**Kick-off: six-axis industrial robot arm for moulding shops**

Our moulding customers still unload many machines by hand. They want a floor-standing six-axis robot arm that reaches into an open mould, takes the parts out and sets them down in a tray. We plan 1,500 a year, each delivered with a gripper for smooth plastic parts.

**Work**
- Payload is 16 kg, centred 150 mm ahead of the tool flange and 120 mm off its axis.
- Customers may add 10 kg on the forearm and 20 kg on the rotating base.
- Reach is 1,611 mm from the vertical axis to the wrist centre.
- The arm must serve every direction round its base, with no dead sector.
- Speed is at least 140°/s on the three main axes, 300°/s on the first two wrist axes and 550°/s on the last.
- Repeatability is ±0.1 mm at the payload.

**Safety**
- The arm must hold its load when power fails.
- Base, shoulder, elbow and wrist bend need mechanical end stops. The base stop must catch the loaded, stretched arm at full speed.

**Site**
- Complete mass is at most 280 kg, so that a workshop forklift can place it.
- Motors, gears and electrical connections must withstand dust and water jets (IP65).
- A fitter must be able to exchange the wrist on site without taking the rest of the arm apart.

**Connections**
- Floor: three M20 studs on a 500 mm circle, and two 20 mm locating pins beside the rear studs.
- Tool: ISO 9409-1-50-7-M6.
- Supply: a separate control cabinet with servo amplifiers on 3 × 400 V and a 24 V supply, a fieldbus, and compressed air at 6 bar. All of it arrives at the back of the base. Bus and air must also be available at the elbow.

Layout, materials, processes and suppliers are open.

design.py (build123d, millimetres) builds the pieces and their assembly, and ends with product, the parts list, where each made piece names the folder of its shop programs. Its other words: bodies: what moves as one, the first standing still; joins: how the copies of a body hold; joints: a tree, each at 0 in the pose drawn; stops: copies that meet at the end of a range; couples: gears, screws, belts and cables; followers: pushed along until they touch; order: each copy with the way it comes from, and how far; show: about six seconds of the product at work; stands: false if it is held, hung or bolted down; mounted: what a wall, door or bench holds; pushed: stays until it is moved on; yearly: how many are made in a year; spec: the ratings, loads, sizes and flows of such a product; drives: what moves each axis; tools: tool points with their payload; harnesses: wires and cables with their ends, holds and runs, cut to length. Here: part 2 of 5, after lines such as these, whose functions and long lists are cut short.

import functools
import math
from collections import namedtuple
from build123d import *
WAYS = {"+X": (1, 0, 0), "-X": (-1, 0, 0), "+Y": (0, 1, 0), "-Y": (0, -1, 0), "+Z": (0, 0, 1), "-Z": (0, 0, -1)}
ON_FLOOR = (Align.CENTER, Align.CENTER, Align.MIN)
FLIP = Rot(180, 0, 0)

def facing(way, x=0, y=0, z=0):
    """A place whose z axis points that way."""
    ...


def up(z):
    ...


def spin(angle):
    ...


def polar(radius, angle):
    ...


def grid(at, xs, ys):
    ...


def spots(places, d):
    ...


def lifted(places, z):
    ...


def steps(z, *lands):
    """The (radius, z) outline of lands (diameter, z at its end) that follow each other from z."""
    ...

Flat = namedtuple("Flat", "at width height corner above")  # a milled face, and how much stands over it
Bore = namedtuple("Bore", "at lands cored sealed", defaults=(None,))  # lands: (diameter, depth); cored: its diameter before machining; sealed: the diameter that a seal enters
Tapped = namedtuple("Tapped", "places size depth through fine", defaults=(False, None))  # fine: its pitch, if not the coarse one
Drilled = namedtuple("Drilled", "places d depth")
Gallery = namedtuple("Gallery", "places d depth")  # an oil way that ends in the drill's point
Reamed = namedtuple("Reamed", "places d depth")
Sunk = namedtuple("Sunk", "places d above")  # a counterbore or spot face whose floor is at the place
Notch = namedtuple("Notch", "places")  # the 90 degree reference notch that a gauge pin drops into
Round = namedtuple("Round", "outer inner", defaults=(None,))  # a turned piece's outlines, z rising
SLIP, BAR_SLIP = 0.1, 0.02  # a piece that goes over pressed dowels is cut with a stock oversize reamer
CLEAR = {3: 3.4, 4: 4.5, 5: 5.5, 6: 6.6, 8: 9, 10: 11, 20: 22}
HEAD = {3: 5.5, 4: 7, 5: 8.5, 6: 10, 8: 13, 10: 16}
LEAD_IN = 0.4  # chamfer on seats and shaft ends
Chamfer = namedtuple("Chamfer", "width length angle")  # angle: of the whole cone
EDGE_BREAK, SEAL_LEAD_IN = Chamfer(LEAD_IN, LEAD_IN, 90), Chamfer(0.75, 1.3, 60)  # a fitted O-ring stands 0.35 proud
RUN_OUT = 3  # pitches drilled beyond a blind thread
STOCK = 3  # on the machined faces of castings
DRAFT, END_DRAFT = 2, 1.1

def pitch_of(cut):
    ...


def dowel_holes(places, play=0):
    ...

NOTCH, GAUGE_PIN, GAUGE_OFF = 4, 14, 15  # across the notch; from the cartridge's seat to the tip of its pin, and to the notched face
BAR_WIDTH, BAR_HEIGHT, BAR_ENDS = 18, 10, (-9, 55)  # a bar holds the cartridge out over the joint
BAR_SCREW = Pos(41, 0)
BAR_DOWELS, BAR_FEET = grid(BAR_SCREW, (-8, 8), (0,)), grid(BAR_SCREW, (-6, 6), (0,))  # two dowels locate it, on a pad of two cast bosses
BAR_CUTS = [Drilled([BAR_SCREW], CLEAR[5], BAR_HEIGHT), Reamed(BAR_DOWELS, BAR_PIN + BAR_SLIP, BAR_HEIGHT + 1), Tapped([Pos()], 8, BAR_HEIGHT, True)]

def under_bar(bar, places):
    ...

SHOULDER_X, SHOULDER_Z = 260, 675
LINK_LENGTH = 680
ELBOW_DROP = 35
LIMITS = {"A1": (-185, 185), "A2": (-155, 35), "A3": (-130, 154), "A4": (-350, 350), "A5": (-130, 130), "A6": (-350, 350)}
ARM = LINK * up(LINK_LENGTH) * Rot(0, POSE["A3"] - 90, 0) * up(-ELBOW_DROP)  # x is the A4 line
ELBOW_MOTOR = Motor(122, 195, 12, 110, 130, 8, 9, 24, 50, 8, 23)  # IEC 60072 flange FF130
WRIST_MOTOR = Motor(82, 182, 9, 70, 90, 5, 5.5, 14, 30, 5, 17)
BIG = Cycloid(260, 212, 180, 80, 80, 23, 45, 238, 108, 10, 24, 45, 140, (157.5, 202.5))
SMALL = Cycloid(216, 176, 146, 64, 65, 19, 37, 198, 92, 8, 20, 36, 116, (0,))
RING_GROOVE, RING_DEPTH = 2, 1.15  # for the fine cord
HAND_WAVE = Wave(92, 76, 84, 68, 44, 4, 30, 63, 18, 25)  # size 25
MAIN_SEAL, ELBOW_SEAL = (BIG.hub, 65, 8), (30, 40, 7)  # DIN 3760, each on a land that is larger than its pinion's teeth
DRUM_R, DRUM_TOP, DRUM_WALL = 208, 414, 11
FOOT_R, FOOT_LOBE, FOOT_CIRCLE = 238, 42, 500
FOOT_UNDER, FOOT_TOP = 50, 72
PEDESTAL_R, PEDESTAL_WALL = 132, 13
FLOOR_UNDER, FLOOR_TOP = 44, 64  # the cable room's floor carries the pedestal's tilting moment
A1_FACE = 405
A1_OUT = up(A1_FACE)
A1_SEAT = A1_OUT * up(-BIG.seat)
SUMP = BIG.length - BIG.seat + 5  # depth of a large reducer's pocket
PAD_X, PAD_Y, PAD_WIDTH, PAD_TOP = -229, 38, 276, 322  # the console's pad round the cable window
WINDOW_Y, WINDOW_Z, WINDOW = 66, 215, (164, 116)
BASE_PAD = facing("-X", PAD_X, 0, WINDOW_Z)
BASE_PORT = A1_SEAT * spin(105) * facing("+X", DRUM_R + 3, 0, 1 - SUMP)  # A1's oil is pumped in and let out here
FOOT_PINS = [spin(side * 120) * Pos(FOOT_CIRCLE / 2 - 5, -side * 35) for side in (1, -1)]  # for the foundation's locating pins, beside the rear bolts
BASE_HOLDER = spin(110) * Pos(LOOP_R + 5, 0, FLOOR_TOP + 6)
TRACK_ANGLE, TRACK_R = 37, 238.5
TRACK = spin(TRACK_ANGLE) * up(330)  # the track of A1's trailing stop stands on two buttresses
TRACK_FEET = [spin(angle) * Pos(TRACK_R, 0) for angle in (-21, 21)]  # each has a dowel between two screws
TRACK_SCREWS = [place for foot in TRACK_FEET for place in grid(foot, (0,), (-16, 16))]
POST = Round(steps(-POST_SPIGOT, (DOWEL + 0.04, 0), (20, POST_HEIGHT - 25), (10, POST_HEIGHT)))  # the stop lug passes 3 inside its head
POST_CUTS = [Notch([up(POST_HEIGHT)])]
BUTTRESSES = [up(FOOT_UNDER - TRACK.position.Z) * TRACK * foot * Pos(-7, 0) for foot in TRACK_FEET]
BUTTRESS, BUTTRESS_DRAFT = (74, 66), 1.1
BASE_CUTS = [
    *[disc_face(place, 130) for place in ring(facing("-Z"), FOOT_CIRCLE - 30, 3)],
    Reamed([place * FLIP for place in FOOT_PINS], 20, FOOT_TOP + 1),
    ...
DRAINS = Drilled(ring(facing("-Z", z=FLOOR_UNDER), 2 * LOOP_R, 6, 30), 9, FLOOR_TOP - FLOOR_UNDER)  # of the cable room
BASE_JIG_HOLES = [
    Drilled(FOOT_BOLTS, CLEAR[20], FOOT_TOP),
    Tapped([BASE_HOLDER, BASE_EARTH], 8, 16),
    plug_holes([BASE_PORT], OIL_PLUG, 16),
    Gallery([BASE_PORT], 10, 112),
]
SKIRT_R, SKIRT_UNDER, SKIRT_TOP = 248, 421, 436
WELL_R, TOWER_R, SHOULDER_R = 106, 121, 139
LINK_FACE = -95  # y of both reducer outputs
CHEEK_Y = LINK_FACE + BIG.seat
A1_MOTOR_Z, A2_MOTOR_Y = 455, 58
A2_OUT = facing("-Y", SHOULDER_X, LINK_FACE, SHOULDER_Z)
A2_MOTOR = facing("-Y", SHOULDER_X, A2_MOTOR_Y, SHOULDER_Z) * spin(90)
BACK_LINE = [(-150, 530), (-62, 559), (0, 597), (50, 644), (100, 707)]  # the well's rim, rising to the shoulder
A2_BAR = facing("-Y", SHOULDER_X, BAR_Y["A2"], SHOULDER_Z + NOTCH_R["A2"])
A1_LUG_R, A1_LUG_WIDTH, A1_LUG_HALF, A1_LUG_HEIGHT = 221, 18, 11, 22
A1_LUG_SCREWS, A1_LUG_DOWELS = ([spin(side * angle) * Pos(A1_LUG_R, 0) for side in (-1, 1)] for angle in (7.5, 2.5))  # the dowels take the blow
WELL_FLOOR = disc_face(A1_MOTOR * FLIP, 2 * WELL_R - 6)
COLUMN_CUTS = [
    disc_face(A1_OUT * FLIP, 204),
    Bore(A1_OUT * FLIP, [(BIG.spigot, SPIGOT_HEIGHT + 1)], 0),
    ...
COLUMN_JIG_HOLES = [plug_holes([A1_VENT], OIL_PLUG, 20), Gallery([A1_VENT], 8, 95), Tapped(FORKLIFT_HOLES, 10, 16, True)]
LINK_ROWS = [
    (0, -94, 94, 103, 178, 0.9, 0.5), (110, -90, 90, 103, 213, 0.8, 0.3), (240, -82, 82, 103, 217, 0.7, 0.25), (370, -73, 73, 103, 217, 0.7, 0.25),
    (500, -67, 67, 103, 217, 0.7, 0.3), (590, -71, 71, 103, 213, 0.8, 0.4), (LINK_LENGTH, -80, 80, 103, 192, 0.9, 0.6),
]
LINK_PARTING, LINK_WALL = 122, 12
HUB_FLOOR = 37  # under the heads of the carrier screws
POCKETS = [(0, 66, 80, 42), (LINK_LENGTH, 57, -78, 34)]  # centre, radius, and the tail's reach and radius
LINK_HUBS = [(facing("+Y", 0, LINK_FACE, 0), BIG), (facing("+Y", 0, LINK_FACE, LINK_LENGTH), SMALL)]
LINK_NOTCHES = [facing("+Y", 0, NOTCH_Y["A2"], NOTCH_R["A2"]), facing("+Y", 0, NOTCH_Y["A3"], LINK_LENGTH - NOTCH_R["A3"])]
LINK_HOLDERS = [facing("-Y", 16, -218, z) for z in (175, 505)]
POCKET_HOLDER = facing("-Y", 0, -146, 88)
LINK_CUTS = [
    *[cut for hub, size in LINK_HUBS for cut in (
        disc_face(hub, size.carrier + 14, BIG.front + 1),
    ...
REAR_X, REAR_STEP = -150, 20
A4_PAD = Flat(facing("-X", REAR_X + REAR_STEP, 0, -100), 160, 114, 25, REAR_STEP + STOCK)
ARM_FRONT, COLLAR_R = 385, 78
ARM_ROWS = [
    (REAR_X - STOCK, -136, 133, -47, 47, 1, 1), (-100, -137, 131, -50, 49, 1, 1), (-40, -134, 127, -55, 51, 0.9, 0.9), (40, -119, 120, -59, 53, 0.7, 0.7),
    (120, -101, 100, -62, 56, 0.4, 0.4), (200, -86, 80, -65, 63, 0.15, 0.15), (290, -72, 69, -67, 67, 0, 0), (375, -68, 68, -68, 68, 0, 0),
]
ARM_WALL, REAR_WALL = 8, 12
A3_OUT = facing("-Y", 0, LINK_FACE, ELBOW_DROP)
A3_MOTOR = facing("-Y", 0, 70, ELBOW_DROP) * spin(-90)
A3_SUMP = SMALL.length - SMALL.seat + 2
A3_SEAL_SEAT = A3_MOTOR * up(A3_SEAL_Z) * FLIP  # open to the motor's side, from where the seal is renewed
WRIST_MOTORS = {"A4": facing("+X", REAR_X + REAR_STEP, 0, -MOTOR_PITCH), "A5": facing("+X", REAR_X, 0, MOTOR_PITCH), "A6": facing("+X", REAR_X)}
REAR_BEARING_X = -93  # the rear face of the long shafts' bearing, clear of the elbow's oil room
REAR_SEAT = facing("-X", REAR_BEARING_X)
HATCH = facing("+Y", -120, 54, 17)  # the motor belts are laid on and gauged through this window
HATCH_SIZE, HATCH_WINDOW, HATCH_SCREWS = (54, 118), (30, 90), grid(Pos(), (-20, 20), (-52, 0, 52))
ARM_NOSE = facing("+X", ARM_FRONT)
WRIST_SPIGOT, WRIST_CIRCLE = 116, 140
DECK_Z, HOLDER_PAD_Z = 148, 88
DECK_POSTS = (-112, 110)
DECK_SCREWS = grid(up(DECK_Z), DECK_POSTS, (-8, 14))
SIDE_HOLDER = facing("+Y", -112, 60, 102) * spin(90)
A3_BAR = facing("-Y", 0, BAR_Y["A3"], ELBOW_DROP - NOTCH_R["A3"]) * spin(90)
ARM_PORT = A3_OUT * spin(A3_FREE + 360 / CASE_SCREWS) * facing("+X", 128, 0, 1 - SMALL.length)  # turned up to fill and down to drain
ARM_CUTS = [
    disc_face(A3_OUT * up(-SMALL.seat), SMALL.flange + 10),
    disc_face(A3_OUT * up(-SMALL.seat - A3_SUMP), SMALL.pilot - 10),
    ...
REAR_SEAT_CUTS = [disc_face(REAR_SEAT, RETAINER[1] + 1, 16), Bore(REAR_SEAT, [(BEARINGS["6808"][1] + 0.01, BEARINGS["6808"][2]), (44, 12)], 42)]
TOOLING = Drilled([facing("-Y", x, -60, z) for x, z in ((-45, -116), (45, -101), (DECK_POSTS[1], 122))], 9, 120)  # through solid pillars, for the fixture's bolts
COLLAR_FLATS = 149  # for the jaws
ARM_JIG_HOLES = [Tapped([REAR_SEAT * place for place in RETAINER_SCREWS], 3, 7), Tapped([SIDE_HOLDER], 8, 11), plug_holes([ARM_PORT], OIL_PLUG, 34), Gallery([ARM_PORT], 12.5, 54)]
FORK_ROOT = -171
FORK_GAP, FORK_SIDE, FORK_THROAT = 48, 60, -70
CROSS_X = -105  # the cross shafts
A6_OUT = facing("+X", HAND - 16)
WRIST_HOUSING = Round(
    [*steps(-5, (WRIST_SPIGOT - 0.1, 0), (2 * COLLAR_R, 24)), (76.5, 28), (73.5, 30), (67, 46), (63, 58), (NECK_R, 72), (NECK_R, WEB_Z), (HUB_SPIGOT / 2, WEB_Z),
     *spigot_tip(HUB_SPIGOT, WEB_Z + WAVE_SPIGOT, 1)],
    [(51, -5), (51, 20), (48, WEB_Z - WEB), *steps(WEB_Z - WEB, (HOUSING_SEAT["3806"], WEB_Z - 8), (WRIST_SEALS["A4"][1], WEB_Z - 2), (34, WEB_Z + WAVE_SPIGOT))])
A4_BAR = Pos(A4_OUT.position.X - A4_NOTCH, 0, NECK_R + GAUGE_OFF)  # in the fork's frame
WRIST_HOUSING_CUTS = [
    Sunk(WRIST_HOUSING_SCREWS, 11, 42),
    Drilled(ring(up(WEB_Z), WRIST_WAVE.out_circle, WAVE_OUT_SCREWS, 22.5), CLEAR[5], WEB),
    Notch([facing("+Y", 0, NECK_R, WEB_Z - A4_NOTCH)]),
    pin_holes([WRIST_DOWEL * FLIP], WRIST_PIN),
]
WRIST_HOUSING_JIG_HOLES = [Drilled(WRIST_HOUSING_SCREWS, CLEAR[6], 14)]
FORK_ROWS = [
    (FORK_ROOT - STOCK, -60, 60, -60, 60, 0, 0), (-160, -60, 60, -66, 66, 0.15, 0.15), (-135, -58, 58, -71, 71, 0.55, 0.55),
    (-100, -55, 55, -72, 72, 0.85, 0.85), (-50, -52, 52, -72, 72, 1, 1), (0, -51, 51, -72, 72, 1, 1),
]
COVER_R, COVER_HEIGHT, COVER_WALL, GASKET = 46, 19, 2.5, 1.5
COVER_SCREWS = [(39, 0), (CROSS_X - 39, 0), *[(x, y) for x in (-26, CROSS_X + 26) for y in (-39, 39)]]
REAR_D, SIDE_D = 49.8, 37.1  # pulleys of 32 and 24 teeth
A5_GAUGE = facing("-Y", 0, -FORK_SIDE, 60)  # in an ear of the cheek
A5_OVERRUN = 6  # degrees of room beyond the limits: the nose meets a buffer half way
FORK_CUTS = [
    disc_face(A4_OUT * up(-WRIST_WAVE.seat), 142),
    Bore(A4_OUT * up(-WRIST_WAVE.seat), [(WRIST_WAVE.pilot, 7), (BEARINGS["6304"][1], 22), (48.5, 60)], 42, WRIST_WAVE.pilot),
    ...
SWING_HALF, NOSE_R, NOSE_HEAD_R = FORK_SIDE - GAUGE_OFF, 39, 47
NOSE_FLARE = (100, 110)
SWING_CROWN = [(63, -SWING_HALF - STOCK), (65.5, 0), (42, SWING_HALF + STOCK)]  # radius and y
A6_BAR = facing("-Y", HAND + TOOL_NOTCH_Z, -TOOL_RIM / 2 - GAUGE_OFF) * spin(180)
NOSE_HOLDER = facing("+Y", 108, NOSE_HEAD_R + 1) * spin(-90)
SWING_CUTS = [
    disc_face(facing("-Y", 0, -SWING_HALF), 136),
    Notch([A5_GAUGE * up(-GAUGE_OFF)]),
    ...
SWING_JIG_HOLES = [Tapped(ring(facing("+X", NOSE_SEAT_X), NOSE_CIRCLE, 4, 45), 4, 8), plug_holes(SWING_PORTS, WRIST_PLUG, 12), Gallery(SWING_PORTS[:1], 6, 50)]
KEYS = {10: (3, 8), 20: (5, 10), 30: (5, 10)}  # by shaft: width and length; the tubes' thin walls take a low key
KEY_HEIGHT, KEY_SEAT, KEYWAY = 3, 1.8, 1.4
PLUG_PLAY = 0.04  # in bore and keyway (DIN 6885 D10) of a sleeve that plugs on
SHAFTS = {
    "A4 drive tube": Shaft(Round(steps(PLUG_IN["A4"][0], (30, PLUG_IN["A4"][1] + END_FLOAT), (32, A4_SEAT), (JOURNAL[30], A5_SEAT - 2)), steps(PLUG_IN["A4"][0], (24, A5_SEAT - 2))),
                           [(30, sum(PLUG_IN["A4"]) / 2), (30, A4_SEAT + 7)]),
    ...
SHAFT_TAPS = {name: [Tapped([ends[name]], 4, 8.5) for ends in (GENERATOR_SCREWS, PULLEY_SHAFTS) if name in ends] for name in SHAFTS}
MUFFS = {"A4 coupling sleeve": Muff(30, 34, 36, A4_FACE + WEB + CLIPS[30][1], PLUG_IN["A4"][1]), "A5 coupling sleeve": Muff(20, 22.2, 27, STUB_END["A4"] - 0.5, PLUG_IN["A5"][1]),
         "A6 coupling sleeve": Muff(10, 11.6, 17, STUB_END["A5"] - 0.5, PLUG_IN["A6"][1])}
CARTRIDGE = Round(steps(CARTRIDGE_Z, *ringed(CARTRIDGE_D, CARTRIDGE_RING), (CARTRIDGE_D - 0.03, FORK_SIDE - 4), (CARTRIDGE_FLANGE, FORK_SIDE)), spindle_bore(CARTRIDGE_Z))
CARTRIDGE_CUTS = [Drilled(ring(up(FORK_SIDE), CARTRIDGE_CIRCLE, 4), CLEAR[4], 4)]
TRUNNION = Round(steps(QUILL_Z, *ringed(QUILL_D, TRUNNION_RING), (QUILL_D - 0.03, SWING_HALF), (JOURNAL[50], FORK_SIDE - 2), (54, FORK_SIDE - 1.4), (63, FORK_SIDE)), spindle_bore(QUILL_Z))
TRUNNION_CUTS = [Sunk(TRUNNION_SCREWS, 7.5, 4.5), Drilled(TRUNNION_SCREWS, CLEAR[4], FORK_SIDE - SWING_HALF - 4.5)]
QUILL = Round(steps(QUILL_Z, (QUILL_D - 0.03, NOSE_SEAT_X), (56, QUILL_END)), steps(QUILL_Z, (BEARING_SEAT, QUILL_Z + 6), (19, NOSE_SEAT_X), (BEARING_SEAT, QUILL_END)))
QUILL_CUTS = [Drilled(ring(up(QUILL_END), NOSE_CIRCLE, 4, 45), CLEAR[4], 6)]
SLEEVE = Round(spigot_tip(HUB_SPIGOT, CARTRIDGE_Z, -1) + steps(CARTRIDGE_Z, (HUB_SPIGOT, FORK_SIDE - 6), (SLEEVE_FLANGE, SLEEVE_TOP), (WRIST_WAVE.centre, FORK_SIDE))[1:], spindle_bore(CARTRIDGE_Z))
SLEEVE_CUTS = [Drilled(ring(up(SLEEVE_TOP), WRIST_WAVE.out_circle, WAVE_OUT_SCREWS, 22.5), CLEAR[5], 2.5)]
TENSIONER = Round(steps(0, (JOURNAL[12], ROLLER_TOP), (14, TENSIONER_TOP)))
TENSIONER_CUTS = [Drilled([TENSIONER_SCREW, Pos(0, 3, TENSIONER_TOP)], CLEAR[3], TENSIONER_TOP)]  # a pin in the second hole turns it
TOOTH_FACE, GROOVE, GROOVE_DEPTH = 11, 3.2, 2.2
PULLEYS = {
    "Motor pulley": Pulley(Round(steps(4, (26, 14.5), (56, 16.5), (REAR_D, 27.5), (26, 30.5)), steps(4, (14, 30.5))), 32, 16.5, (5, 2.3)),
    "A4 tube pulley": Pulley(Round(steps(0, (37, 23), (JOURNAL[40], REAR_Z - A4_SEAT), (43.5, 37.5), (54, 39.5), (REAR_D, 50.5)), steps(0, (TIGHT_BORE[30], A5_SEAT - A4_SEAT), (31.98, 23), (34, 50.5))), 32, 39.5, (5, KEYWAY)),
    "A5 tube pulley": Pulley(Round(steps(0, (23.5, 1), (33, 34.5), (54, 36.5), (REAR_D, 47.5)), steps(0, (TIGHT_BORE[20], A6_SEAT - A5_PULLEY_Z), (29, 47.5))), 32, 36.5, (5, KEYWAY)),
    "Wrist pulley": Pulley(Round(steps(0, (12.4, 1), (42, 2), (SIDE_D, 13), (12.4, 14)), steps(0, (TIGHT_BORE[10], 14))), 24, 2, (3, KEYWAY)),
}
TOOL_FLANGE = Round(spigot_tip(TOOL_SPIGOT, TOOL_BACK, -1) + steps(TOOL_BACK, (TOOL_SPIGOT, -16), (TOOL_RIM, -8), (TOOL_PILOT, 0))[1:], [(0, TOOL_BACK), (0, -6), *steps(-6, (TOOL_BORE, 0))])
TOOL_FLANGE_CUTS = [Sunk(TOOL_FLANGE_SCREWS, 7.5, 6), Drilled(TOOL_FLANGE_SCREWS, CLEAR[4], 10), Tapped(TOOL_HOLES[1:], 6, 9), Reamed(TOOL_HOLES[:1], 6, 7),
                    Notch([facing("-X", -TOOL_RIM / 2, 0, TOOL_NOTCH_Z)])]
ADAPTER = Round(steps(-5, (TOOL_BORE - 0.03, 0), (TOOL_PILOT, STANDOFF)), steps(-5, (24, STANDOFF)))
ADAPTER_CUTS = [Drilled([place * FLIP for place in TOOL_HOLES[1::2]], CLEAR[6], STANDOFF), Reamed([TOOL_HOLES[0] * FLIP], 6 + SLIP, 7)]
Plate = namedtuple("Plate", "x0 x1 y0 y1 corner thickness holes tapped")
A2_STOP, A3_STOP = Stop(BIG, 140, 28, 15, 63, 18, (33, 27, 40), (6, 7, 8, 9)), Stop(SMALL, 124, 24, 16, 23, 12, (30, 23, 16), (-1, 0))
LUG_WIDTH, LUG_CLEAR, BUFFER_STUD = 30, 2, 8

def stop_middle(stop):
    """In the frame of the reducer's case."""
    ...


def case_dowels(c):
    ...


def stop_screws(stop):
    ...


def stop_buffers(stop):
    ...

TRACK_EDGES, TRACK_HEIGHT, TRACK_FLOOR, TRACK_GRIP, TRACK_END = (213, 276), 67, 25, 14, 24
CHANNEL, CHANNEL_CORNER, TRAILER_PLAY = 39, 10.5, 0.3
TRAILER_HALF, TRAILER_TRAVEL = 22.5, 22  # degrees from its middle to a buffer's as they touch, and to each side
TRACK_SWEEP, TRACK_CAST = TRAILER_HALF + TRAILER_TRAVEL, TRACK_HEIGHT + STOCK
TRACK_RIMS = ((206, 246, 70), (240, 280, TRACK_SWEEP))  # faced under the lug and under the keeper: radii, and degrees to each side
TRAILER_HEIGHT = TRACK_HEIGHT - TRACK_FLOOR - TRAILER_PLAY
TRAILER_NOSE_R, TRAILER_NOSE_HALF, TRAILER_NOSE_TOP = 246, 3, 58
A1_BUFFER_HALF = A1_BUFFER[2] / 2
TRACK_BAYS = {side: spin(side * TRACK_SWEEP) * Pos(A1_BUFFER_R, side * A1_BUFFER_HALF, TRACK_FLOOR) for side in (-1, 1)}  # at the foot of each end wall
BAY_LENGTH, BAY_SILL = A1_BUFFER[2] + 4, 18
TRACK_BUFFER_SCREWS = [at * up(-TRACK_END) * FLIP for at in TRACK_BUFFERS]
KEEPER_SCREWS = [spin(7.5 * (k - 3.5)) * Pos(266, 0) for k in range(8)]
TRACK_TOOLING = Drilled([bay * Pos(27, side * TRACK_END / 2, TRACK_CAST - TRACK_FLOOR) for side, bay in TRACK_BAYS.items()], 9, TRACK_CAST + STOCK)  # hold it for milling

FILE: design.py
TRACK_CUTS = [
    *[Flat(foot * FLIP, 110, 70, 11, 2 * STOCK) for foot in TRACK_FEET],
    # Each bay is open inward, upward and over a low sill: its buffer bulges freely, and is lifted out under the skirt.
    *[Flat(bay * Pos(x, -side * BAY_LENGTH / 2, z), 50, BAY_LENGTH, CHANNEL_CORNER, TRACK_CAST - TRACK_FLOOR - z) for side, bay in TRACK_BAYS.items() for x, z in ((-14, 0), (30, BAY_SILL))],
    *[Flat(bay * Pos(0, side * (TRACK_END + 12), 10), 100, 24, 11, TRACK_CAST - TRACK_FLOOR - 10) for side, bay in TRACK_BAYS.items()],
    Sunk(lifted(TRACK_SCREWS, TRACK_GRIP), HEAD[10] + 3, TRACK_FLOOR - TRACK_GRIP),
    Drilled(lifted(TRACK_SCREWS, TRACK_GRIP), CLEAR[10], TRACK_GRIP),
    dowel_holes([foot * FLIP for foot in TRACK_FEET], SLIP),
    Tapped(lifted(KEEPER_SCREWS, TRACK_HEIGHT), 8, 20),
]
TRACK_JIG_HOLES = [Drilled(TRACK_BUFFER_SCREWS, CLEAR[8], TRACK_END + 0.5)]
A1_LUG_HEADS = lifted(A1_LUG_SCREWS, A1_LUG_HEIGHT - 8)
A1_LUG_CUTS = [Sunk(A1_LUG_HEADS, HEAD[8] + 0.5, 8), Drilled(A1_LUG_HEADS, CLEAR[8], A1_LUG_HEIGHT - 8), dowel_holes([place * FLIP for place in A1_LUG_DOWELS])]

# ---------------------------------------------------------------- Console and connection boxes, measured on the base's pad

SHEET, CONSOLE_SHEET = 2, 5
CONSOLE_HALF, CONSOLE_LOW, CONSOLE_HIGH, CONSOLE_WING, WING_TOP, CONSOLE_LEDGE = 230, 86, 118, 145, 85, 44
CONSOLE_WINDOW = (-192, 14, 32, 108)  # seen from the base: its middle, width and height
CONSOLE = BASE_PAD * spin(180)  # x to the right and y up, as seen from behind
PANEL = CONSOLE * up(CONSOLE_SHEET)
# Each gland goes in from the box's side and is locked on the bench. Its four screws, which squeeze the insert on the cables, are turned from inside the box.
GLAND, GLAND_FLATS, GLAND_FLANGE, GLAND_THREAD, GLAND_GRIP = 63, 68, 4, 14, 29  # EN 62444 M63 x 1.5
GLAND_SEAT, GLAND_NUT = spin(90), 7
GLANDS = {"Data": (Pos(-24, 10), 22), "Motor": (Pos(-110, 15), 30)}  # its place and its bundle
BOX_WALL, BOX_CORNER, DATA_DEPTH, MOTOR_DEPTH = 3, 8, 68, 63
FOAM, BOX_RIM, FOAM_EDGES = 4, 2.7, (1, -4)  # a gasket's thickness, free and fitted, and its edges from the box's outline
DATA_SOCKETS = [Pos(-10, 36, DATA_DEPTH), Pos(-10, -4, DATA_DEPTH)]
SPARE_PORTS, SPARE_PORT = grid(up(DATA_DEPTH), (22,), (-34, 52)), 20.5  # shut by blanking plugs
AIR_INLET = Pos(26, 12, DATA_DEPTH)
HOODS = [Pos(x, 12, MOTOR_DEPTH) for x in (36, -36)]
HOOD_SCREWS, HOOD_CUT_OUT = grid(Pos(), (-16, 16), (-51.5, 51.5)), (35, 86)  # EN 175301-801, size 16B
SOCKET_SCREWS = grid(Pos(), (-12, 12), (-12, 12))
Case = namedtuple("Case", "at width height depth holes windows taps")
DATA_BOX = Case(Pos(28, 10), 186, 152, DATA_DEPTH, spots(DATA_SOCKETS, 20.5) + spots([AIR_INLET], 12.5) + spots(SPARE_PORTS, SPARE_PORT), [],
                Tapped([at * place for at in DATA_SOCKETS for place in SOCKET_SCREWS], 3, 6, True))
MOTOR_BOX = Case(Pos(-144, 10), 150, 152, MOTOR_DEPTH, [], HOODS, Tapped([at * place for at in HOODS for place in HOOD_SCREWS], 4, 7, True))
BOARD_SIZE, BOARD_THICKNESS, BOARD_LIFT = (92, 120), 1.6, 12
BOARD = Pos(66, 10, BOARD_LIFT)
BOARD_HOLES = grid(Pos(), (-41, 41), (-55, 55))
EARTH = Pos(-192, -22)  # a screw from behind, locked on a serrated washer that bites the sheet; the lug lies between this nut and a second
EARTH_NUT = 4.7
COUPLER = Pos(150, 2)
COUPLER_SCREWS = grid(Pos(), (-13, 13), (-62, 62))
AIR_UNIT = facing("-X", -CONSOLE_HALF, 40, -40)
SWITCH_PORT, PORT_D, PORT_PITCH = facing("-Y", 15, -62, 88), 13.157, 1.337  # ISO 228 G1/4
AIR_UNIT_SCREWS = grid(Pos(), (-70,), (-16, 16))


def pillars(box):
    return grid(Pos(), (10 - box.width / 2, box.width / 2 - 10), (10 - box.height / 2, box.height / 2 - 10))


CONSOLE_TAPS = [
    Tapped([up(CONSOLE_SHEET) * box.at * place for box in (DATA_BOX, MOTOR_BOX) for place in pillars(box)], 4, CONSOLE_SHEET, True),
    Tapped([up(CONSOLE_SHEET - BOARD_LIFT) * BOARD * place for place in BOARD_HOLES], 3, CONSOLE_SHEET, True),
    Tapped([up(CONSOLE_SHEET) * COUPLER * place for place in COUPLER_SCREWS] + [AIR_UNIT * place for place in AIR_UNIT_SCREWS], 5, CONSOLE_SHEET, True),
    Tapped([up(CONSOLE_SHEET) * EARTH], 5, CONSOLE_SHEET, True),
]

# ---------------------------------------------------------------- Deck over the elbow

DECK_SHEET = 8
DECK = ARM * up(DECK_Z + DECK_SHEET)
CABINET = Pos(-96, -11)
CABINET_LENGTH, CABINET_WIDTH, CABINET_HEIGHT, CABINET_BEVEL, CABINET_KERB = 246, 94, 180, 18, 76
CABINET_SCREWS = grid(Pos(), (-104, 104), (-26, 26))
CABINET_SIDES = [facing(way, side * x, y, z) for way, y in (("-Y", -CABINET_WIDTH / 2), ("+Y", CABINET_WIDTH / 2)) for side in (-1, 1) for x, z in ((102, 62), (96, 14))]
CABINET_GROMMETS = [facing("+X", CABINET_LENGTH / 2, 28, 150), facing("-X", -CABINET_LENGTH / 2, 28, 50)]
GROMMET_HOLE = 12
NODE_SCREWS = grid(Pos(), (-44, 44), (-16,))
TERMINAL_BOX, TERMINAL_SCREWS = Pos(67, -30), grid(Pos(), (-20, 20), (34,))
VALVES, VALVE_SCREWS = Pos(-298, -8), grid(Pos(), (0,), (-42, 42))
DECK_HOLDER = Pos(226, 20) * spin(90)
DECK_PLATE = Plate(-350, 240, -60, 44, 8, DECK_SHEET, [Drilled(lifted(DECK_SCREWS, DECK_SHEET - DECK_Z), CLEAR[8], DECK_SHEET)], [
    Tapped([up(DECK_SHEET) * at * place for at, places in ((CABINET, CABINET_SCREWS + NODE_SCREWS), (TERMINAL_BOX, TERMINAL_SCREWS), (VALVES, VALVE_SCREWS)) for place in places], 5, DECK_SHEET, True),
    Tapped([up(DECK_SHEET) * DECK_HOLDER], 8, DECK_SHEET, True)])

Clamp = namedtuple("Clamp", "cover d foot stud tilt", defaults=(10, 10, 0))
CLAMPS = {"Loop": Clamp("spiral", 37, 14, tilt=18), "Wide": Clamp("conduit 29", 39), "Conduit": Clamp("conduit 26", 35), "Small": Clamp("conduit 22", 30, stud=DECK_SHEET),
          "Nose": Clamp("conduit 22", 30, 36, DECK_SHEET)}

# ---------------------------------------------------------------- Shared features


def revolved(points, at=Pos(), corner=0):
    """A solid of revolution through (radius, z) points."""
    with BuildPart() as solid:
        with BuildSketch(Plane.XZ) as half:
            with BuildLine():
                Polyline(*points, close=True)
            make_face()
            if corner:
                fillet([vertex for vertex in half.vertices() if vertex.X > 0], corner)
        revolve(axis=Axis.Z)
    return at * solid.part


def rod(at, z, *lands):
    """A stepped round bar."""
    return revolved([(0, z), *steps(z, *lands), (0, lands[-1][1])], at)


def boss(at, d, depth, above=STOCK):
    """A round cast pad that widens with the draft below its face."""
    return revolved([(0, above), (d / 2, above), (d / 2 + (depth + above) * math.tan(math.radians(DRAFT)), -depth), (0, -depth)], at)


def eased(points):
    """A closed anticlockwise outline with a lead-in chamfer on each square outer corner; grooves keep their edges."""
    out = []
    for k, (a, b, c) in enumerate(zip(points[-1:] + points[:-1], points, points[1:] + points[:1])):
        into, away = Vector(b) - Vector(a), Vector(c) - Vector(b)
        groove = any(r == b[0] and abs(z - b[1]) == RING_GROOVE for r, z in (points[k - 3], points[(k + 3) % len(points)]))
        if b[0] and not groove and min(into.length, away.length) > 2 * LEAD_IN and into.normalized().cross(away.normalized()).Z > 0.99:
            out += [tuple(Vector(b) + way.normalized() * LEAD_IN)[:2] for way in (-into, away)]
        else:
            out.append(b)
    return out


def half_section(size):
    inner = size.inner or [(0, size.outer[0][1]), (0, size.outer[-1][1])]
    return eased(size.outer + inner[::-1])


def drill_point(d, angle=140):
    return d / 2 * math.tan(math.radians(90 - angle / 2))


def bore_lands(bore):
    """Diameter, start, depth and lead-in of each land; one without a seal behind a narrow shoulder has none."""
    return [(d, top, depth, SEAL_LEAD_IN if d == bore.sealed else EDGE_BREAK if wider - d >= 20 else Chamfer(0, 0, 0))
            for (wider, top), (d, depth) in zip([(math.inf, 0), *bore.lands], bore.lands)]


def cutters(cut):
    """The metal that one machined feature takes away."""
    if isinstance(cut, Flat):
        with BuildPart() as layer:
            with BuildSketch():
                Circle(cut.corner) if cut.width == cut.height == 2 * cut.corner else RectangleRounded(cut.width, cut.height, cut.corner - 0.01)
            extrude(amount=cut.above + 1)
        return [cut.at * layer.part]
    if isinstance(cut, Bore):
        points = [(0, 0)]
        for d, top, depth, lead_in in bore_lands(cut):
            points += [(d / 2 + lead_in.width, -top), (d / 2, -top - lead_in.length), (d / 2, -depth)]
        return [revolved([*dict.fromkeys(points), (0, -depth)], cut.at)]
    if isinstance(cut, Sunk):
        tool = rod(Pos(), 0, (cut.d, cut.above + 1))
    elif isinstance(cut, Tapped) and not cut.through:
        core, floor = cut.size - pitch_of(cut), -cut.depth - RUN_OUT * pitch_of(cut)
        tool = revolved([(0, 0), *steps(0, (cut.size, -cut.depth), (core, floor)), (0, floor - drill_point(core))])
    elif isinstance(cut, Notch):
        tool = revolved([(0, 0.5), (NOTCH / 2 + 0.5, 0.5), (0, -NOTCH / 2)])
    elif isinstance(cut, Gallery):
        tool = revolved([(0, 0), *steps(0, (cut.d, -cut.depth)), (0, -cut.depth - drill_point(cut.d, 118))])
    elif isinstance(cut, Reamed):
        tool = revolved([(0, 0), *steps(0, (cut.d, -cut.depth), (cut.d - 0.2, -cut.depth - 1)), (0, -cut.depth - 1 - drill_point(cut.d - 0.2))])
    else:
        tool = rod(Pos(), 0, (cut[1], -cut.depth))
    return [place * tool for place in cut.places]


def machine(cuts):
    """Takes the listed faces, bores and holes out of the part that is being built."""
    for cut in cuts:
        add(cutters(cut), mode=Mode.SUBTRACT, clean=False)


def section(x, y0, y1, z0, z1, full0, full1, parting):
    """The outline across x: widest at the parting, from where both halves lean in by the draft."""
    middle, half, edges = (y0 + y1) / 2, (y1 - y0) / 2, []
    for high, full in ((z1 - parting, full1), (z0 - parting, full0)):
        arm, corner = 0.4 + 0.47 * full, 0.785 + 0.2 * full
        lean = min(full * math.tan(math.radians(DRAFT)) * abs(high) / half, 0.1)
        quarter = [(1, 0), (1 - lean * arm, arm), (corner - lean, corner), (arm - lean, 1)]
        poles = [*quarter, (0, 1), *[(-u, v) for u, v in quarter[::-1]]]
        points = [(x, middle + half * u, parting + high * v) for u, v in poles]
        edges += [Edge.make_bezier(*points[:5]), Edge.make_bezier(*points[4:])]
    return Wire(edges)


def barrel(row, way, parting, flank):
    """Rows that close a body in a half round about the joint axis at that row; flank: how far its faces fall toward the tip."""
    x, _, radius, z0, z1, *full = row
    out = []
    for angle in (18, 36, 52, 66, 77, 85):
        along, across = polar(radius, 90 - angle)
        keep = 1 - flank * (along / radius) ** 2
        out.append((x + way * along, -across, across, parting + (z0 - parting) * (1 + keep) / 2, parting + (z1 - parting) * keep, *full))
    return out[::way]


def even(rows, count):
    """Rows at even steps, on curves that pass through the given ones and never overshoot them."""
    spans = [math.hypot(b[0] - a[0], max(abs(v - u) for u, v in zip(a[1:5], b[1:5]))) for a, b in zip(rows, rows[1:])]
    rates = [[(v - u) / h for u, v in zip(a, b)] for a, b, h in zip(rows, rows[1:], spans)]
    slopes = [rates[0], *([2 * p * q / (p + q) if p * q > 0 else 0 for p, q in zip(a, b)] for a, b in zip(rates, rates[1:])), rates[-1]]
    out = []
    for i in range(count):
        s, k = i * sum(spans) / (count - 1), 0
        while k < len(spans) - 1 and s > spans[k]:
            s, k = s - spans[k], k + 1
        t, h = s / spans[k], spans[k]
        out.append([(1 + 2 * t) * (1 - t) ** 2 * a + t * (1 - t) ** 2 * h * p + t * t * (3 - 2 * t) * b + t * t * (t - 1) * h * q
                    for a, b, p, q in zip(rows[k], rows[k + 1], slopes[k], slopes[k + 1])])
    return out


def lofted(rows, at, parting=0, count=14):
    return Solid.make_loft([at * section(*row, parting) for row in even(rows, count)])


def inset(rows, wall):
    return [(x, y0 + wall, y1 - wall, z0 + wall, z1 - wall, *full) for x, y0, y1, z0, z1, *full in rows]


def rib(x, z, width, height, y0, y1):
    """A cast block across the parting at y = 0, with draft to both sides."""
    with BuildPart() as block:
        with BuildSketch(Plane.XZ) as outline:
            with Locations((x, z)):
                RectangleRounded(width, height, 2.5)
        extrude(outline.sketch, amount=-y0, taper=DRAFT)
        extrude(outline.sketch, amount=-y1, taper=DRAFT)
    return block.part


def ridge(at):
    """What is taken off an end face to give it draft: it falls away along y on both sides of the parting."""
    with BuildPart() as wedge:
        with BuildSketch(Plane.YZ):
            half, fall = polar(260, -END_DRAFT)
            Polygon((-half, fall), (0, 0), (half, fall), (half, 10), (-half, 10), align=None)
        extrude(amount=half, both=True)
    return at * wedge.part


def arc_outline(inner, outer, half, back=0):
    """A part of a ring; its ends stand back from the radii at half to each side, and parallel to them."""
    with BuildSketch() as outline:
        with BuildLine():
            wide, narrow = (half - math.degrees(math.asin(back / radius)) for radius in (outer, inner))
            far, near = CenterArc((0, 0), outer, -wide, 2 * wide), CenterArc((0, 0), inner, -narrow, 2 * narrow)
            Line(far @ 0, near @ 0)
            Line(far @ 1, near @ 1)
        make_face()
    return outline.sketch


def tangent_outline(first, second, apart):
    """Two circles, at the origin and further along y, with their common tangents."""
    angle = math.degrees(math.asin((first - second) / apart))
    (x0, y0), (x1, y1) = polar(first, angle), polar(second, angle)
    with BuildSketch() as outline:
        with BuildLine():
            ThreePointArc((-x0, y0), (0, -first), (x0, y0))
            Line((x0, y0), (x1, apart + y1))
            ThreePointArc((x1, apart + y1), (0, apart + second), (-x1, apart + y1))
            Line((-x1, apart + y1), (-x0, y0))
        make_face()
    return outline.sketch


# ---------------------------------------------------------------- Castings: the skin as cast, the cored rooms, and the machined piece


def drum_r(z):
    return DRUM_R + (DRUM_TOP - z) * math.tan(math.radians(1.1))


@functools.cache
def base_skin():
    with BuildPart() as skin:
        with BuildSketch(Plane.XY.offset(FOOT_UNDER)):
            lobe = math.degrees(math.acos((FOOT_R - FOOT_LOBE) / (FOOT_CIRCLE / 2)))
            with BuildLine():
                for angle in (0, 120, 240):
                    tip = [Vector(polar(FOOT_CIRCLE / 2, angle)) + Vector(polar(FOOT_LOBE, angle + turn)) for turn in (-lobe, 0, lobe)]
                    Line(polar(FOOT_R, angle - lobe), tip[0])
                    ThreePointArc(*tip)
                    Line(tip[2], polar(FOOT_R, angle + lobe))
                    CenterArc((0, 0), FOOT_R, angle + lobe, 120 - 2 * lobe)
            make_face()
        extrude(amount=FOOT_TOP - FOOT_UNDER, taper=DRAFT)
        fillet(skin.edges().group_by(Axis.Z)[-1], 5)
        add(revolved([(0, FOOT_TOP), (drum_r(FOOT_TOP), FOOT_TOP), (DRUM_R, DRUM_TOP), (0, DRUM_TOP)]))
        fillet([e for e in skin.edges().filter_by(GeomType.CIRCLE) if abs(e.radius - drum_r(FOOT_TOP)) < 0.01], 16)
        with BuildSketch(Plane.XY.offset(FOOT_UNDER)):  # three feet
            with PolarLocations(FOOT_CIRCLE / 2 - 15, 3):
                SlotOverall(100, 64)
            with Locations(*FOOT_PINS):
                Circle(17)
        extrude(amount=-FOOT_UNDER - STOCK, taper=DRAFT)
        with BuildSketch(Plane.XY.offset(FOOT_UNDER)):  # the console's pad
            with Locations((PAD_X + 57, PAD_Y)):
                RectangleRounded(128, PAD_WIDTH + 8, 8)
        extrude(amount=PAD_TOP - FOOT_UNDER, taper=1.1)
        with BuildSketch(*BUTTRESSES):  # for the stop's track
            RectangleRounded(*BUTTRESS, 10)
        extrude(amount=TRACK.position.Z + STOCK - FOOT_UNDER, taper=BUTTRESS_DRAFT)
        add(revolved([(0, FLOOR_UNDER), (DRUM_R + 6, FLOOR_UNDER), (DRUM_R + 16, FOOT_UNDER), (0, FOOT_UNDER)]))
    return skin.part


@functools.cache
def base_rooms():
    """The ring-shaped cable room with its window and the reducer's pocket; the hollow under the pedestal."""
    seat, floor = A1_SEAT.position.Z, FLOOR_TOP
    with BuildPart() as window:
        with BuildSketch(Plane(BASE_PAD * Pos(WINDOW_Y, 0, 12))):
            RectangleRounded(*WINDOW, 20)
        extrude(amount=-130)
        Cylinder(DRUM_R - 16, DRUM_TOP, align=ON_FLOOR, mode=Mode.SUBTRACT)
    with BuildPart() as bay:  # cores out the pad's heavy corner
        with Locations((PAD_X + 24, WINDOW_Y, floor + 8)):
            Box(80, 96, PAD_TOP - floor - 22, align=Align.MIN)
        fillet(bay.edges(), 8)
    with BuildPart() as upper:
        with BuildSketch(Plane.XZ) as half:
            Polygon((0, seat - SUMP + STOCK), (BIG.pilot / 2 - STOCK - 1, seat - SUMP + STOCK), (BIG.pilot / 2 - STOCK, seat + STOCK), (PEDESTAL_R, seat + STOCK), (PEDESTAL_R + 4, floor),
                    (drum_r(floor) - DRUM_WALL, floor), (DRUM_R - DRUM_WALL, DRUM_TOP + 1), (0, DRUM_TOP + 1), align=None)
            fillet(half.vertices().group_by(Axis.Y)[0], 20)  # rounder than the loop, which slides here
        revolve(axis=Axis.Z)
        add([boss(BASE_HOLDER, 30, 45, 0), rod(BASE_PORT, 0, (26, -85))], mode=Mode.SUBTRACT)
        add([window.part, bay.part])
    with BuildPart() as lower:
        inner = PEDESTAL_R - PEDESTAL_WALL
        add(revolved([(0, FLOOR_UNDER - 1), (inner + 4, FLOOR_UNDER - 1), (inner - 1, seat - SUMP - 12), (0, seat - SUMP - 12)]))
        fillet(lower.edges().sort_by(Axis.Z)[-1], 12)
    return upper.part, lower.part


def make_base_frame():
    with BuildPart() as base:
        add(base_skin())
        add(base_rooms(), mode=Mode.SUBTRACT)
        machine([DRAINS, *BASE_CUTS, *BASE_JIG_HOLES])
    return base.part

def column_tower(wall):
    """The plan of well and shoulder, cut to the side outline, all drawn in by wall."""
    r, cheek, crown, blend = TOWER_R - wall, CHEEK_Y - STOCK + wall, SHOULDER_R - wall, 90 + wall
    leave = math.degrees(math.asin((blend - cheek) / (r + blend)))
    centre = Vector(SHOULDER_X, SHOULDER_Z)
    with BuildPart() as tower:
        with BuildSketch(Plane.XY.offset(SKIRT_UNDER + 4)):
            with BuildLine():
                well = CenterArc((0, 0), r, leave, 360 - 2 * leave)
                near, far = JernArc(well @ 1, well % 1, blend, leave - 90), JernArc(well @ 0, -(well % 0), blend, 90 - leave)
                Polyline(near @ 1, (450, cheek), (450, -cheek), far @ 1)
            make_face()
        extrude(amount=420)
        for y, fall in ((-140, 20), (0, 0), (140, 20)):  # crowned across
            less = wall + fall
            with BuildSketch(Plane.XZ.offset(y)):
                with BuildLine():
                    top = CenterArc(centre, crown - fall, -52, 192)
                    back = Spline(top @ 1, *[(x, z - less) for x, z in BACK_LINE[::-1]], tangents=(top % 1, (-1, -0.15)))
                    throat = Spline((205 - less, 410), top @ 0, tangents=((0.25, 1), top % 0))
                    Polyline(back @ 1, (BACK_LINE[0][0], 410), throat @ 0)
                make_face()
        loft(mode=Mode.INTERSECT)
    return tower.part


def column_skirt():
    """It thins to both sides of the parting."""
    half, fall = polar(SKIRT_R + 12, 1.1)
    under, top = SKIRT_UNDER - 4, SKIRT_TOP + 6
    with BuildPart() as skirt:
        with BuildSketch(Plane.YZ) as across:
            Polygon((0, under), (half, under + fall), (half, top - fall), (0, top), (-half, top - fall), (-half, under + fall), align=None)
            fillet(across.vertices().group_by(Axis.X)[1], 250)
        extrude(amount=half, both=True)
        Cylinder(SKIRT_R, SHOULDER_Z, align=ON_FLOOR, mode=Mode.INTERSECT)
        fillet(skirt.edges().filter_by(GeomType.LINE, reverse=True), 4)
    return skirt.part


@functools.cache
def column_skin():
    with BuildPart() as skin:
        add(column_tower(0))
        upright = [face for face in skin.faces() if face.geom_type != GeomType.BSPLINE and abs(face.normal_at().Z) < 0.5]
        crowned = [edge for face in skin.faces().filter_by(GeomType.BSPLINE) for edge in face.edges()]
        fillet([edge for face in upright for edge in face.edges() if edge in crowned], 11)
        add(column_skirt())
        fillet([edge for edge in skin.edges(Select.NEW) if math.hypot(edge.center().X, edge.center().Y) < TOWER_R + 1], 10)
        add(revolved([(0, A1_FACE - STOCK), (92, A1_FACE - STOCK), (102, SKIRT_UNDER + 2), (0, SKIRT_UNDER + 2)]))
        add(revolved([(0, STOCK), (102, STOCK), (112, -12), (0, -12)], A2_MOTOR * FLIP))
        x, y, z = (A2_BAR * BAR_SCREW * up(STOCK - BAR_HEIGHT)).position
        add([rib(x, z, 38, 24, y, 12), rib(x, z - 20, 24, 32, -42, 8)])  # the horn for A2's gauge
        add(ridge(A1_OUT * FLIP * up(STOCK)), mode=Mode.SUBTRACT)
    return skin.part


@functools.cache
def column_rooms():
    """The motor well with the hollow throat; the shoulder's oil chamber."""
    seat, recess = A2_OUT * up(-BIG.seat), CHEEK_Y - A2_MOTOR_Y
    with BuildPart() as well:
        with BuildSketch(Plane.XZ) as throat:
            Polygon((40, 458), (208, 458), (300, 545), (SHOULDER_X, SHOULDER_Z), (118, 690), (40, 590), align=None)
            with Locations((SHOULDER_X, SHOULDER_Z)):
                Circle(SHOULDER_R - 4, mode=Mode.SUBTRACT)
        extrude(amount=-CHEEK_Y - 12, both=True)
        add(rod(Pos(), A1_MOTOR_Z + 2, (2 * WELL_R, 760)))
    cored = BIG.pilot / 2 - STOCK
    chamber = revolved([(0, 16), (cored, 16), (cored, -SUMP + 2), (120, -SUMP - 4), (120, recess + 32), (112, recess + 26), (66, recess + 26),
                        (60, recess + 17), (22, recess + 17), (22, recess - 8), (0, recess - 8)], seat, 3)
    return well.part, chamber


def make_rotating_column():
    with BuildPart() as column:
        add(column_skin())
        for room in column_rooms():
            add(room, mode=Mode.SUBTRACT)
        machine([WELL_FLOOR, *COLUMN_CUTS, *COLUMN_JIG_HOLES])
    return column.part


ALONG_LINK = Plane(origin=(0, 0, 0), x_dir=(0, 0, 1), z_dir=(0, -1, 0))


@functools.cache
def link_skin():
    rows = [*barrel(LINK_ROWS[0], -1, LINK_PARTING, 0.6), *LINK_ROWS, *barrel(LINK_ROWS[-1], 1, LINK_PARTING, 0.45)]
    with BuildPart() as skin:
        add(lofted(rows, ALONG_LINK, LINK_PARTING, 44))
        for (hub, size), stop, turn in zip(LINK_HUBS, (A2_STOP, A3_STOP), (-90, 90)):
            add(boss(hub, size.carrier - 6, 24))
            with BuildSketch(Plane(hub * up(size.front - LUG_CLEAR) * spin(turn))) as lug:  # it meets the buffers square on
                add(arc_outline(stop.outer - LUG_WIDTH, stop.outer, stop.lug, stop.buffer[2] / 2))
                fillet(lug.vertices(), 3)
            extrude(amount=-size.front - 14, taper=-DRAFT)
        add([*[boss(place, 34, 12) for place in LINK_HOLDERS], *[boss(place, 16, 20) for place in LINK_NOTCHES]])
    return skin.part


@functools.cache
def link_room():
    """The cable way along the link, and the pockets over both bolt rings."""
    rows = [(67, -84, 84, 103, 200, 0.5, 0.3), *LINK_ROWS[1:-1], (LINK_LENGTH - 59, -68, 68, 103, 203, 0.5, 0.4)]
    with BuildPart() as room:
        add(lofted(inset(rows, LINK_WALL), ALONG_LINK, LINK_PARTING + 6))
        for z, radius, reach, tail in POCKETS:
            floor = facing("-Y", 0, LINK_FACE - HUB_FLOOR - 2, z) * spin(0 if reach > 0 else 180)
            extrude(floor * tangent_outline(radius, tail, abs(reach)), amount=130, taper=-DRAFT)
        add(boss(POCKET_HOLDER, 28, 34), mode=Mode.SUBTRACT)
    return room.part


def make_link_arm():
    with BuildPart() as link:
        add(link_skin())
        add(link_room(), mode=Mode.SUBTRACT)
        machine(LINK_CUTS)
    return link.part


@functools.cache
def arm_skin():
    with BuildPart() as skin:
        add(lofted(ARM_ROWS, Plane.XZ))
        seat, rim = -LINK_FACE - SMALL.seat, SMALL.flange / 2
        add(revolved([(0, seat + STOCK), (rim, seat + STOCK), (rim + 2, 0), (rim, -16), (96, -40), (82, -58), (80, -COLLAR_R - 1), (0, -COLLAR_R - 1)], facing("-Y", z=ELBOW_DROP)))
        add(revolved([(0, -40), (62, -40), (COLLAR_R - 3, -22), (COLLAR_R, -16), (COLLAR_R, STOCK), (0, STOCK)], ARM_NOSE) & Box(4 * ARM_FRONT, COLLAR_FLATS, 4 * COLLAR_R, mode=Mode.PRIVATE))
        for x in DECK_POSTS:
            add(rib(x, DECK_Z + STOCK - 35, 28, 70, -22, 28))
        add(boss(SIDE_HOLDER, 28, 19, 0))
        add([boss(foot, BAR_WIDTH, 54) for foot in under_bar(A3_BAR, BAR_FEET)])
        with BuildSketch(Plane(HATCH * up(STOCK))):
            RectangleRounded(*HATCH_SIZE, 7)
        extrude(amount=-14, taper=-DRAFT)
        add(rib(195, HOLDER_PAD_Z - 17, 104, 40, -12, 34))
        add([ridge(end * up(STOCK) * spin(90)) for end in (ARM_NOSE, facing("-X", REAR_X))], mode=Mode.SUBTRACT)
        with BuildSketch(Plane.XZ):  # the step to A4's motor pad is cast, which keeps that wall as thin as the rest
            with Locations((A4_PAD.at.position.X - STOCK, A4_PAD.at.position.Z + A4_PAD.height / 2 - STOCK)):
                RectangleRounded(2 * REAR_STEP, A4_PAD.height, 4, align=Align.MAX)
        extrude(amount=A4_PAD.width / 2, both=True, taper=-END_DRAFT, mode=Mode.SUBTRACT)
    return skin.part


@functools.cache
def arm_room():
    """Belt chamber, elbow and forearm tube, with the bearing's bulkhead and the pads left standing; the reducer's pocket."""
    rows = [(REAR_X + REAR_WALL, *ARM_ROWS[0][1:]), *ARM_ROWS[1:-1], (352, *ARM_ROWS[-1][1:])]
    seat = A3_OUT * up(-SMALL.seat)
    with BuildPart() as room:
        add(lofted(inset(rows, ARM_WALL), Plane.XZ))
        add(rod(seat, 0, (SMALL.flange - 2, -A3_SUMP - 9)), mode=Mode.SUBTRACT)
        add(boss(A3_SEAL_SEAT, ELBOW_SEAL[1] + 8, 2), mode=Mode.SUBTRACT)
        add([rod(A3_MOTOR, 0, (156, 24)), rod(ARM_PORT, 5, (23, -30)), *[rod(place, 0, (24, -TOOLING.depth)) for place in TOOLING.places[:2]]], mode=Mode.SUBTRACT)
        with Locations((REAR_X, 0, -100)):
            Box(2 * (REAR_STEP + REAR_WALL), 120, 124, mode=Mode.SUBTRACT)
        with Locations((REAR_BEARING_X + 6, 0, 0)):
            Box(12 + 2 * STOCK, 140, 76, mode=Mode.SUBTRACT)
        add(rod(REAR_SEAT, 20, (42, -34)))  # leaves 7 mm of wall to the oil room
        add([rod(at, -REAR_STEP - 5 if axis == "A4" else -5, (WRIST_MOTOR.pilot - 2 * STOCK, REAR_WALL + 2)) for axis, at in WRIST_MOTORS.items()])
        add(rod(A3_MOTOR, -11, (ELBOW_MOTOR.pilot - 2 * STOCK, 26)))
        add(rod(ARM_NOSE, 5, (WRIST_SPIGOT - 2 * STOCK, -40)))
    return room.part, rod(seat, 5, (SMALL.pilot - 2 * STOCK, STOCK - A3_SUMP))


def make_arm_housing():
    with BuildPart() as arm:
        add(arm_skin())
        add(arm_room(), mode=Mode.SUBTRACT)
        machine([TOOLING, *ARM_CUTS, *REAR_SEAT_CUTS, *ARM_JIG_HOLES])
    return arm.part


def make_wrist_housing():
    with BuildPart() as housing:
        add(revolved(half_section(WRIST_HOUSING)))
        machine(WRIST_HOUSING_CUTS + WRIST_HOUSING_JIG_HOLES)
    return housing.part


def fork_gap(stock):
    with BuildPart() as gap:
        with BuildSketch():
            with Locations((FORK_THROAT + stock, 0)):
                RectangleRounded(160, 2 * (FORK_GAP - stock), 12, align=(Align.MIN, Align.CENTER))
        extrude(amount=72, both=True, taper=-1.2 if stock else 0)
    return gap.part


def nose_scoop(angle):
    """Room in the fork's throat for the swing housing's nose."""
    start, end = NOSE_FLARE
    return revolved([(0, 40), (NOSE_R + 2, 40), (NOSE_R + 2, start - 2), (NOSE_HEAD_R + 2, end - 2), (NOSE_HEAD_R + 2, 137), (0, 137)], Rot(0, angle, 0) * facing("+X"))


@functools.cache
def fork_skin():
    with BuildPart() as skin:
        add(lofted([(x, y0, y1, z0, z1, *full) for x, z0, z1, y0, y1, *full in FORK_ROWS + barrel(FORK_ROWS[-1], 1, 0, 0)], Pos(), count=22))
        add([boss(Pos(0, -(FORK_GAP + FORK_SIDE) / 2, A5_GAUGE.position.Z + 9), 22, 26, 0), *[boss(foot, BAR_WIDTH, 12) for foot in under_bar(A4_BAR, BAR_FEET)]])
        add([fork_gap(STOCK), ridge(facing("-X", FORK_ROOT - STOCK))], mode=Mode.SUBTRACT)
        add([nose_scoop(limit + math.copysign(A5_OVERRUN, limit)) for limit in LIMITS["A5"]], mode=Mode.SUBTRACT)
    return skin.part


def make_wrist_fork():
    with BuildPart() as fork:
        add(fork_skin())
        add(fork_gap(0), mode=Mode.SUBTRACT)
        machine(FORK_CUTS)
    return fork.part


@functools.cache
def swing_skin():
    face = A6_OUT.position.X - HAND_WAVE.seat + STOCK
    with BuildPart() as skin:
        with BuildSketch():
            with BuildLine():
                near, widest, far = [(-r, y) for r, y in SWING_CROWN]
                for rim in (near, far):
                    TangentArc(widest, rim, tangent=(0, rim[1]))
                Polyline(far, (0, far[1]), (0, near[1]), near)
            make_face()
        revolve(axis=Axis.Y)
        with BuildSketch() as nose:
            Polygon((0, 0), (0, NOSE_R), *zip(NOSE_FLARE, (NOSE_R, NOSE_HEAD_R)), (face + 2, NOSE_HEAD_R), (face + 2, 0), align=None)
            fillet([v for v in nose.vertices() if round(v.X) in NOSE_FLARE], 8)
        revolve(axis=Axis.X)
        add([boss(NOSE_HOLDER, 24, 14), *[boss(foot, BAR_WIDTH, 14) for foot in under_bar(A6_BAR, BAR_FEET)]])
        add(ridge(facing("+X", face + 1) * spin(90)), mode=Mode.SUBTRACT)
    return skin.part


def make_swing_housing():
    with BuildPart() as swing:
        add(swing_skin())
        machine(SWING_CUTS + SWING_JIG_HOLES)
    return swing.part


# ---------------------------------------------------------------- Turned and milled pieces


def turned(size, cuts=()):
    with BuildPart() as piece:
        add(revolved(half_section(size)))
        machine(cuts)
    return piece.part


def key_places(name):
    return [facing("+X", d / 2 - KEY_SEAT, 0, z) for d, z in SHAFTS[name].keys]


def keyed_shaft(name):
    with BuildPart() as shaft:
        add(turned(SHAFTS[name].size, SHAFT_TAPS[name]))
        for (d, _), seat in zip(SHAFTS[name].keys, key_places(name)):
            with BuildSketch(Plane(seat)):
                SlotOverall(*KEYS[d][::-1], rotation=90)
            extrude(amount=KEY_HEIGHT, mode=Mode.SUBTRACT)
    return shaft.part


def keyway(bore, width, depth, z0, z1):
    return Pos(0, -width / 2, z0) * Solid.make_box(bore / 2 + depth, width, z1 - z0)


def muff_size(m):
    return Round(steps(m.start, (m.nose, m.start + 1.5), (m.outside, m.end)), steps(m.start, (m.shaft + PLUG_PLAY, m.end)))


def keyed_muff(name):
    m = MUFFS[name]
    with BuildPart() as muff:
        add(turned(muff_size(m)))
        add(keyway(m.shaft, KEYS[m.shaft][0] + PLUG_PLAY, KEYWAY, m.start, m.end), mode=Mode.SUBTRACT)
    return muff.part


def tip_diameter(pulley):
    return REAR_D if pulley.teeth == 32 else SIDE_D


def toothed_pulley(name):
    size = PULLEYS[name]
    (bore, z0), (_, z1) = size.size.inner[0], size.size.inner[-1]
    with BuildPart() as pulley:
        add(turned(size.size))
        with BuildSketch(Plane.XY.offset(size.start)):
            with PolarLocations(tip_diameter(size) / 2 - GROOVE_DEPTH + 3, size.teeth):
                SlotOverall(6, GROOVE)
        extrude(amount=TOOTH_FACE, mode=Mode.SUBTRACT)
        add(keyway(2 * bore, *size.key, z0, z1), mode=Mode.SUBTRACT)
    return pulley.part


def make_a4_drive_tube():
    return keyed_shaft("A4 drive tube")


def make_a5_drive_tube():
    return keyed_shaft("A5 drive tube")


def make_a6_drive_shaft():
    return keyed_shaft("A6 drive shaft")


def make_a5_cross_shaft():
    return keyed_shaft("A5 cross shaft")


def make_a6_cross_shaft():
    return keyed_shaft("A6 cross shaft")


def make_a6_middle_shaft():
    return keyed_shaft("A6 middle shaft")


def make_a6_input_shaft():
    return keyed_shaft("A6 input shaft")


def make_a5_input_shaft():
    return keyed_shaft("A5 input shaft")


def make_a4_input_shaft():
    return keyed_shaft("A4 input shaft")


def make_a5_pinion_shaft():
    return keyed_shaft("A5 pinion shaft")


def make_a6_pinion_shaft():
    return keyed_shaft("A6 pinion shaft")


def make_a4_coupling_sleeve():
    return keyed_muff("A4 coupling sleeve")


def make_a5_coupling_sleeve():
    return keyed_muff("A5 coupling sleeve")


def make_a6_coupling_sleeve():
    return keyed_muff("A6 coupling sleeve")


def make_motor_pulley():
    return toothed_pulley("Motor pulley")


def make_a4_tube_pulley():
    return toothed_pulley("A4 tube pulley")


def make_a5_tube_pulley():
    return toothed_pulley("A5 tube pulley")


def make_wrist_pulley():
    return toothed_pulley("Wrist pulley")


def make_bearing_cartridge():
    return turned(CARTRIDGE, CARTRIDGE_CUTS)


def make_trunnion():
    return turned(TRUNNION, TRUNNION_CUTS)


def make_nose_quill():
    return turned(QUILL, QUILL_CUTS)


def make_centring_sleeve():
    return turned(SLEEVE, SLEEVE_CUTS)


def make_belt_eccentric():
    return turned(TENSIONER, TENSIONER_CUTS)


def make_tool_flange():
    return turned(TOOL_FLANGE, TOOL_FLANGE_CUTS)


def make_gripper_adapter():
    return turned(ADAPTER, ADAPTER_CUTS)


def stop_outline(stop):
    back = stop.buffer[2] / 2
    return arc_outline(stop.reducer.pilot / 2 + 1, math.hypot(stop.outer, back), stop.half, back)


def stop_cuts(stop):
    screw = stop.reducer.screw
    return [Sunk(stop_screws(stop), HEAD[screw] + 1, stop.height - stop.floor), Drilled(stop_screws(stop), CLEAR[screw], stop.floor), Tapped(stop_buffers(stop), 6, BUFFER_STUD + 2),
            dowel_holes([stop_middle(stop).inverse() * place * FLIP for place in case_dowels(stop.reducer)], SLIP)]


def stop_block(stop):
    with BuildPart() as block:
        extrude(stop_outline(stop), amount=stop.height)
        machine(stop_cuts(stop))
    return block.part


def make_a2_stop_block():
    return stop_block(A2_STOP)


def make_a3_stop_block():
    return stop_block(A3_STOP)


def channel_outline(stock=0):
    with BuildSketch() as outline:
        add(arc_outline(TRACK_R - CHANNEL / 2 + stock, TRACK_R + CHANNEL / 2 - stock, TRACK_SWEEP, stock - A1_BUFFER_HALF))
        fillet(outline.vertices(), CHANNEL_CORNER - stock)
    return outline.sketch


@functools.cache
def track_skin():
    with BuildPart() as skin:
        with BuildSketch(Plane.XY.offset(-STOCK)) as outline:
            add(arc_outline(*TRACK_EDGES, TRACK_SWEEP, -A1_BUFFER_HALF - TRACK_END - STOCK - 1))
            fillet(outline.vertices(), 5)
        extrude(amount=TRACK_CAST + STOCK, taper=BUTTRESS_DRAFT)
        extrude(up(TRACK_CAST) * channel_outline(STOCK), amount=TRACK_FLOOR - TRACK_HEIGHT, taper=DRAFT, mode=Mode.SUBTRACT)
        fillet(skin.edges(Select.LAST).group_by(Axis.Z)[0], 3)
    return skin.part


def make_a1_stop_track():
    with BuildPart() as track:
        add(track_skin())
        for rim in TRACK_RIMS:
            extrude(up(TRACK_HEIGHT) * arc_outline(*rim), amount=2 * STOCK, dir=WAYS["+Z"], mode=Mode.SUBTRACT)
        extrude(up(TRACK_FLOOR) * channel_outline(), amount=TRACK_HEIGHT, dir=WAYS["+Z"], mode=Mode.SUBTRACT)
        machine([TRACK_TOOLING, *TRACK_CUTS, *TRACK_JIG_HOLES])
    return track.part


def trailer_outline():
    half = (CHANNEL - TRAILER_PLAY) / 2
    return arc_outline(TRACK_R - half, TRACK_R + half, TRAILER_HALF, A1_BUFFER_HALF)


def trailer_nose():
    return arc_outline(TRACK_R - (CHANNEL - TRAILER_PLAY) / 2, TRAILER_NOSE_R, TRAILER_NOSE_HALF)


def make_trailing_stop():
    with BuildPart() as trailer:
        extrude(trailer_outline(), amount=TRAILER_HEIGHT)
        extrude(trailer_nose(), amount=TRAILER_NOSE_TOP)
    return trailer.part


def lug_outline():
    return arc_outline(A1_LUG_R - A1_LUG_WIDTH / 2, A1_LUG_R + A1_LUG_WIDTH / 2, A1_LUG_HALF)


def make_a1_stop_lug():
    with BuildPart() as lug:
        extrude(lug_outline(), amount=A1_LUG_HEIGHT)
        machine(A1_LUG_CUTS)
    return lug.part


def make_notch_post():
    return turned(POST, POST_CUTS)


def make_gauge_bar():
    with BuildPart() as bar:
        extrude(panel(*BAR_ENDS, -BAR_WIDTH / 2, BAR_WIDTH / 2), amount=-BAR_HEIGHT)
        machine(BAR_CUTS)
    return bar.part


# ---------------------------------------------------------------- Belt covers

COVER_BOSS, COVER_WELL, COVER_SEAT = 11.4, 7.6, 4


def cover_dome(wall):
    with BuildPart() as dome:
        with BuildSketch():
            with Locations((CROSS_X / 2, 0)):
                SlotCenterToCenter(-CROSS_X, 2 * (COVER_R - wall))
        extrude(amount=COVER_HEIGHT - wall, taper=6)
        fillet(dome.edges().group_by(Axis.Z)[-1], 9 - wall)
    return dome.part


def cover_room():
    with BuildPart() as room:
        add(cover_dome(COVER_WALL))
        with Locations(*COVER_SCREWS):
            Cone(COVER_BOSS / 2, COVER_BOSS / 2 + 0.4, COVER_HEIGHT, align=ON_FLOOR, mode=Mode.SUBTRACT)
    return room.part


def cover_wells():
    well = revolved([(0, 0), *steps(0, (CLEAR[4], COVER_SEAT)), (COVER_WELL / 2, COVER_SEAT), (COVER_WELL / 2 + 0.3, COVER_HEIGHT + 1), (0, COVER_HEIGHT + 1)])
    return [Pos(*spot) * well for spot in COVER_SCREWS]
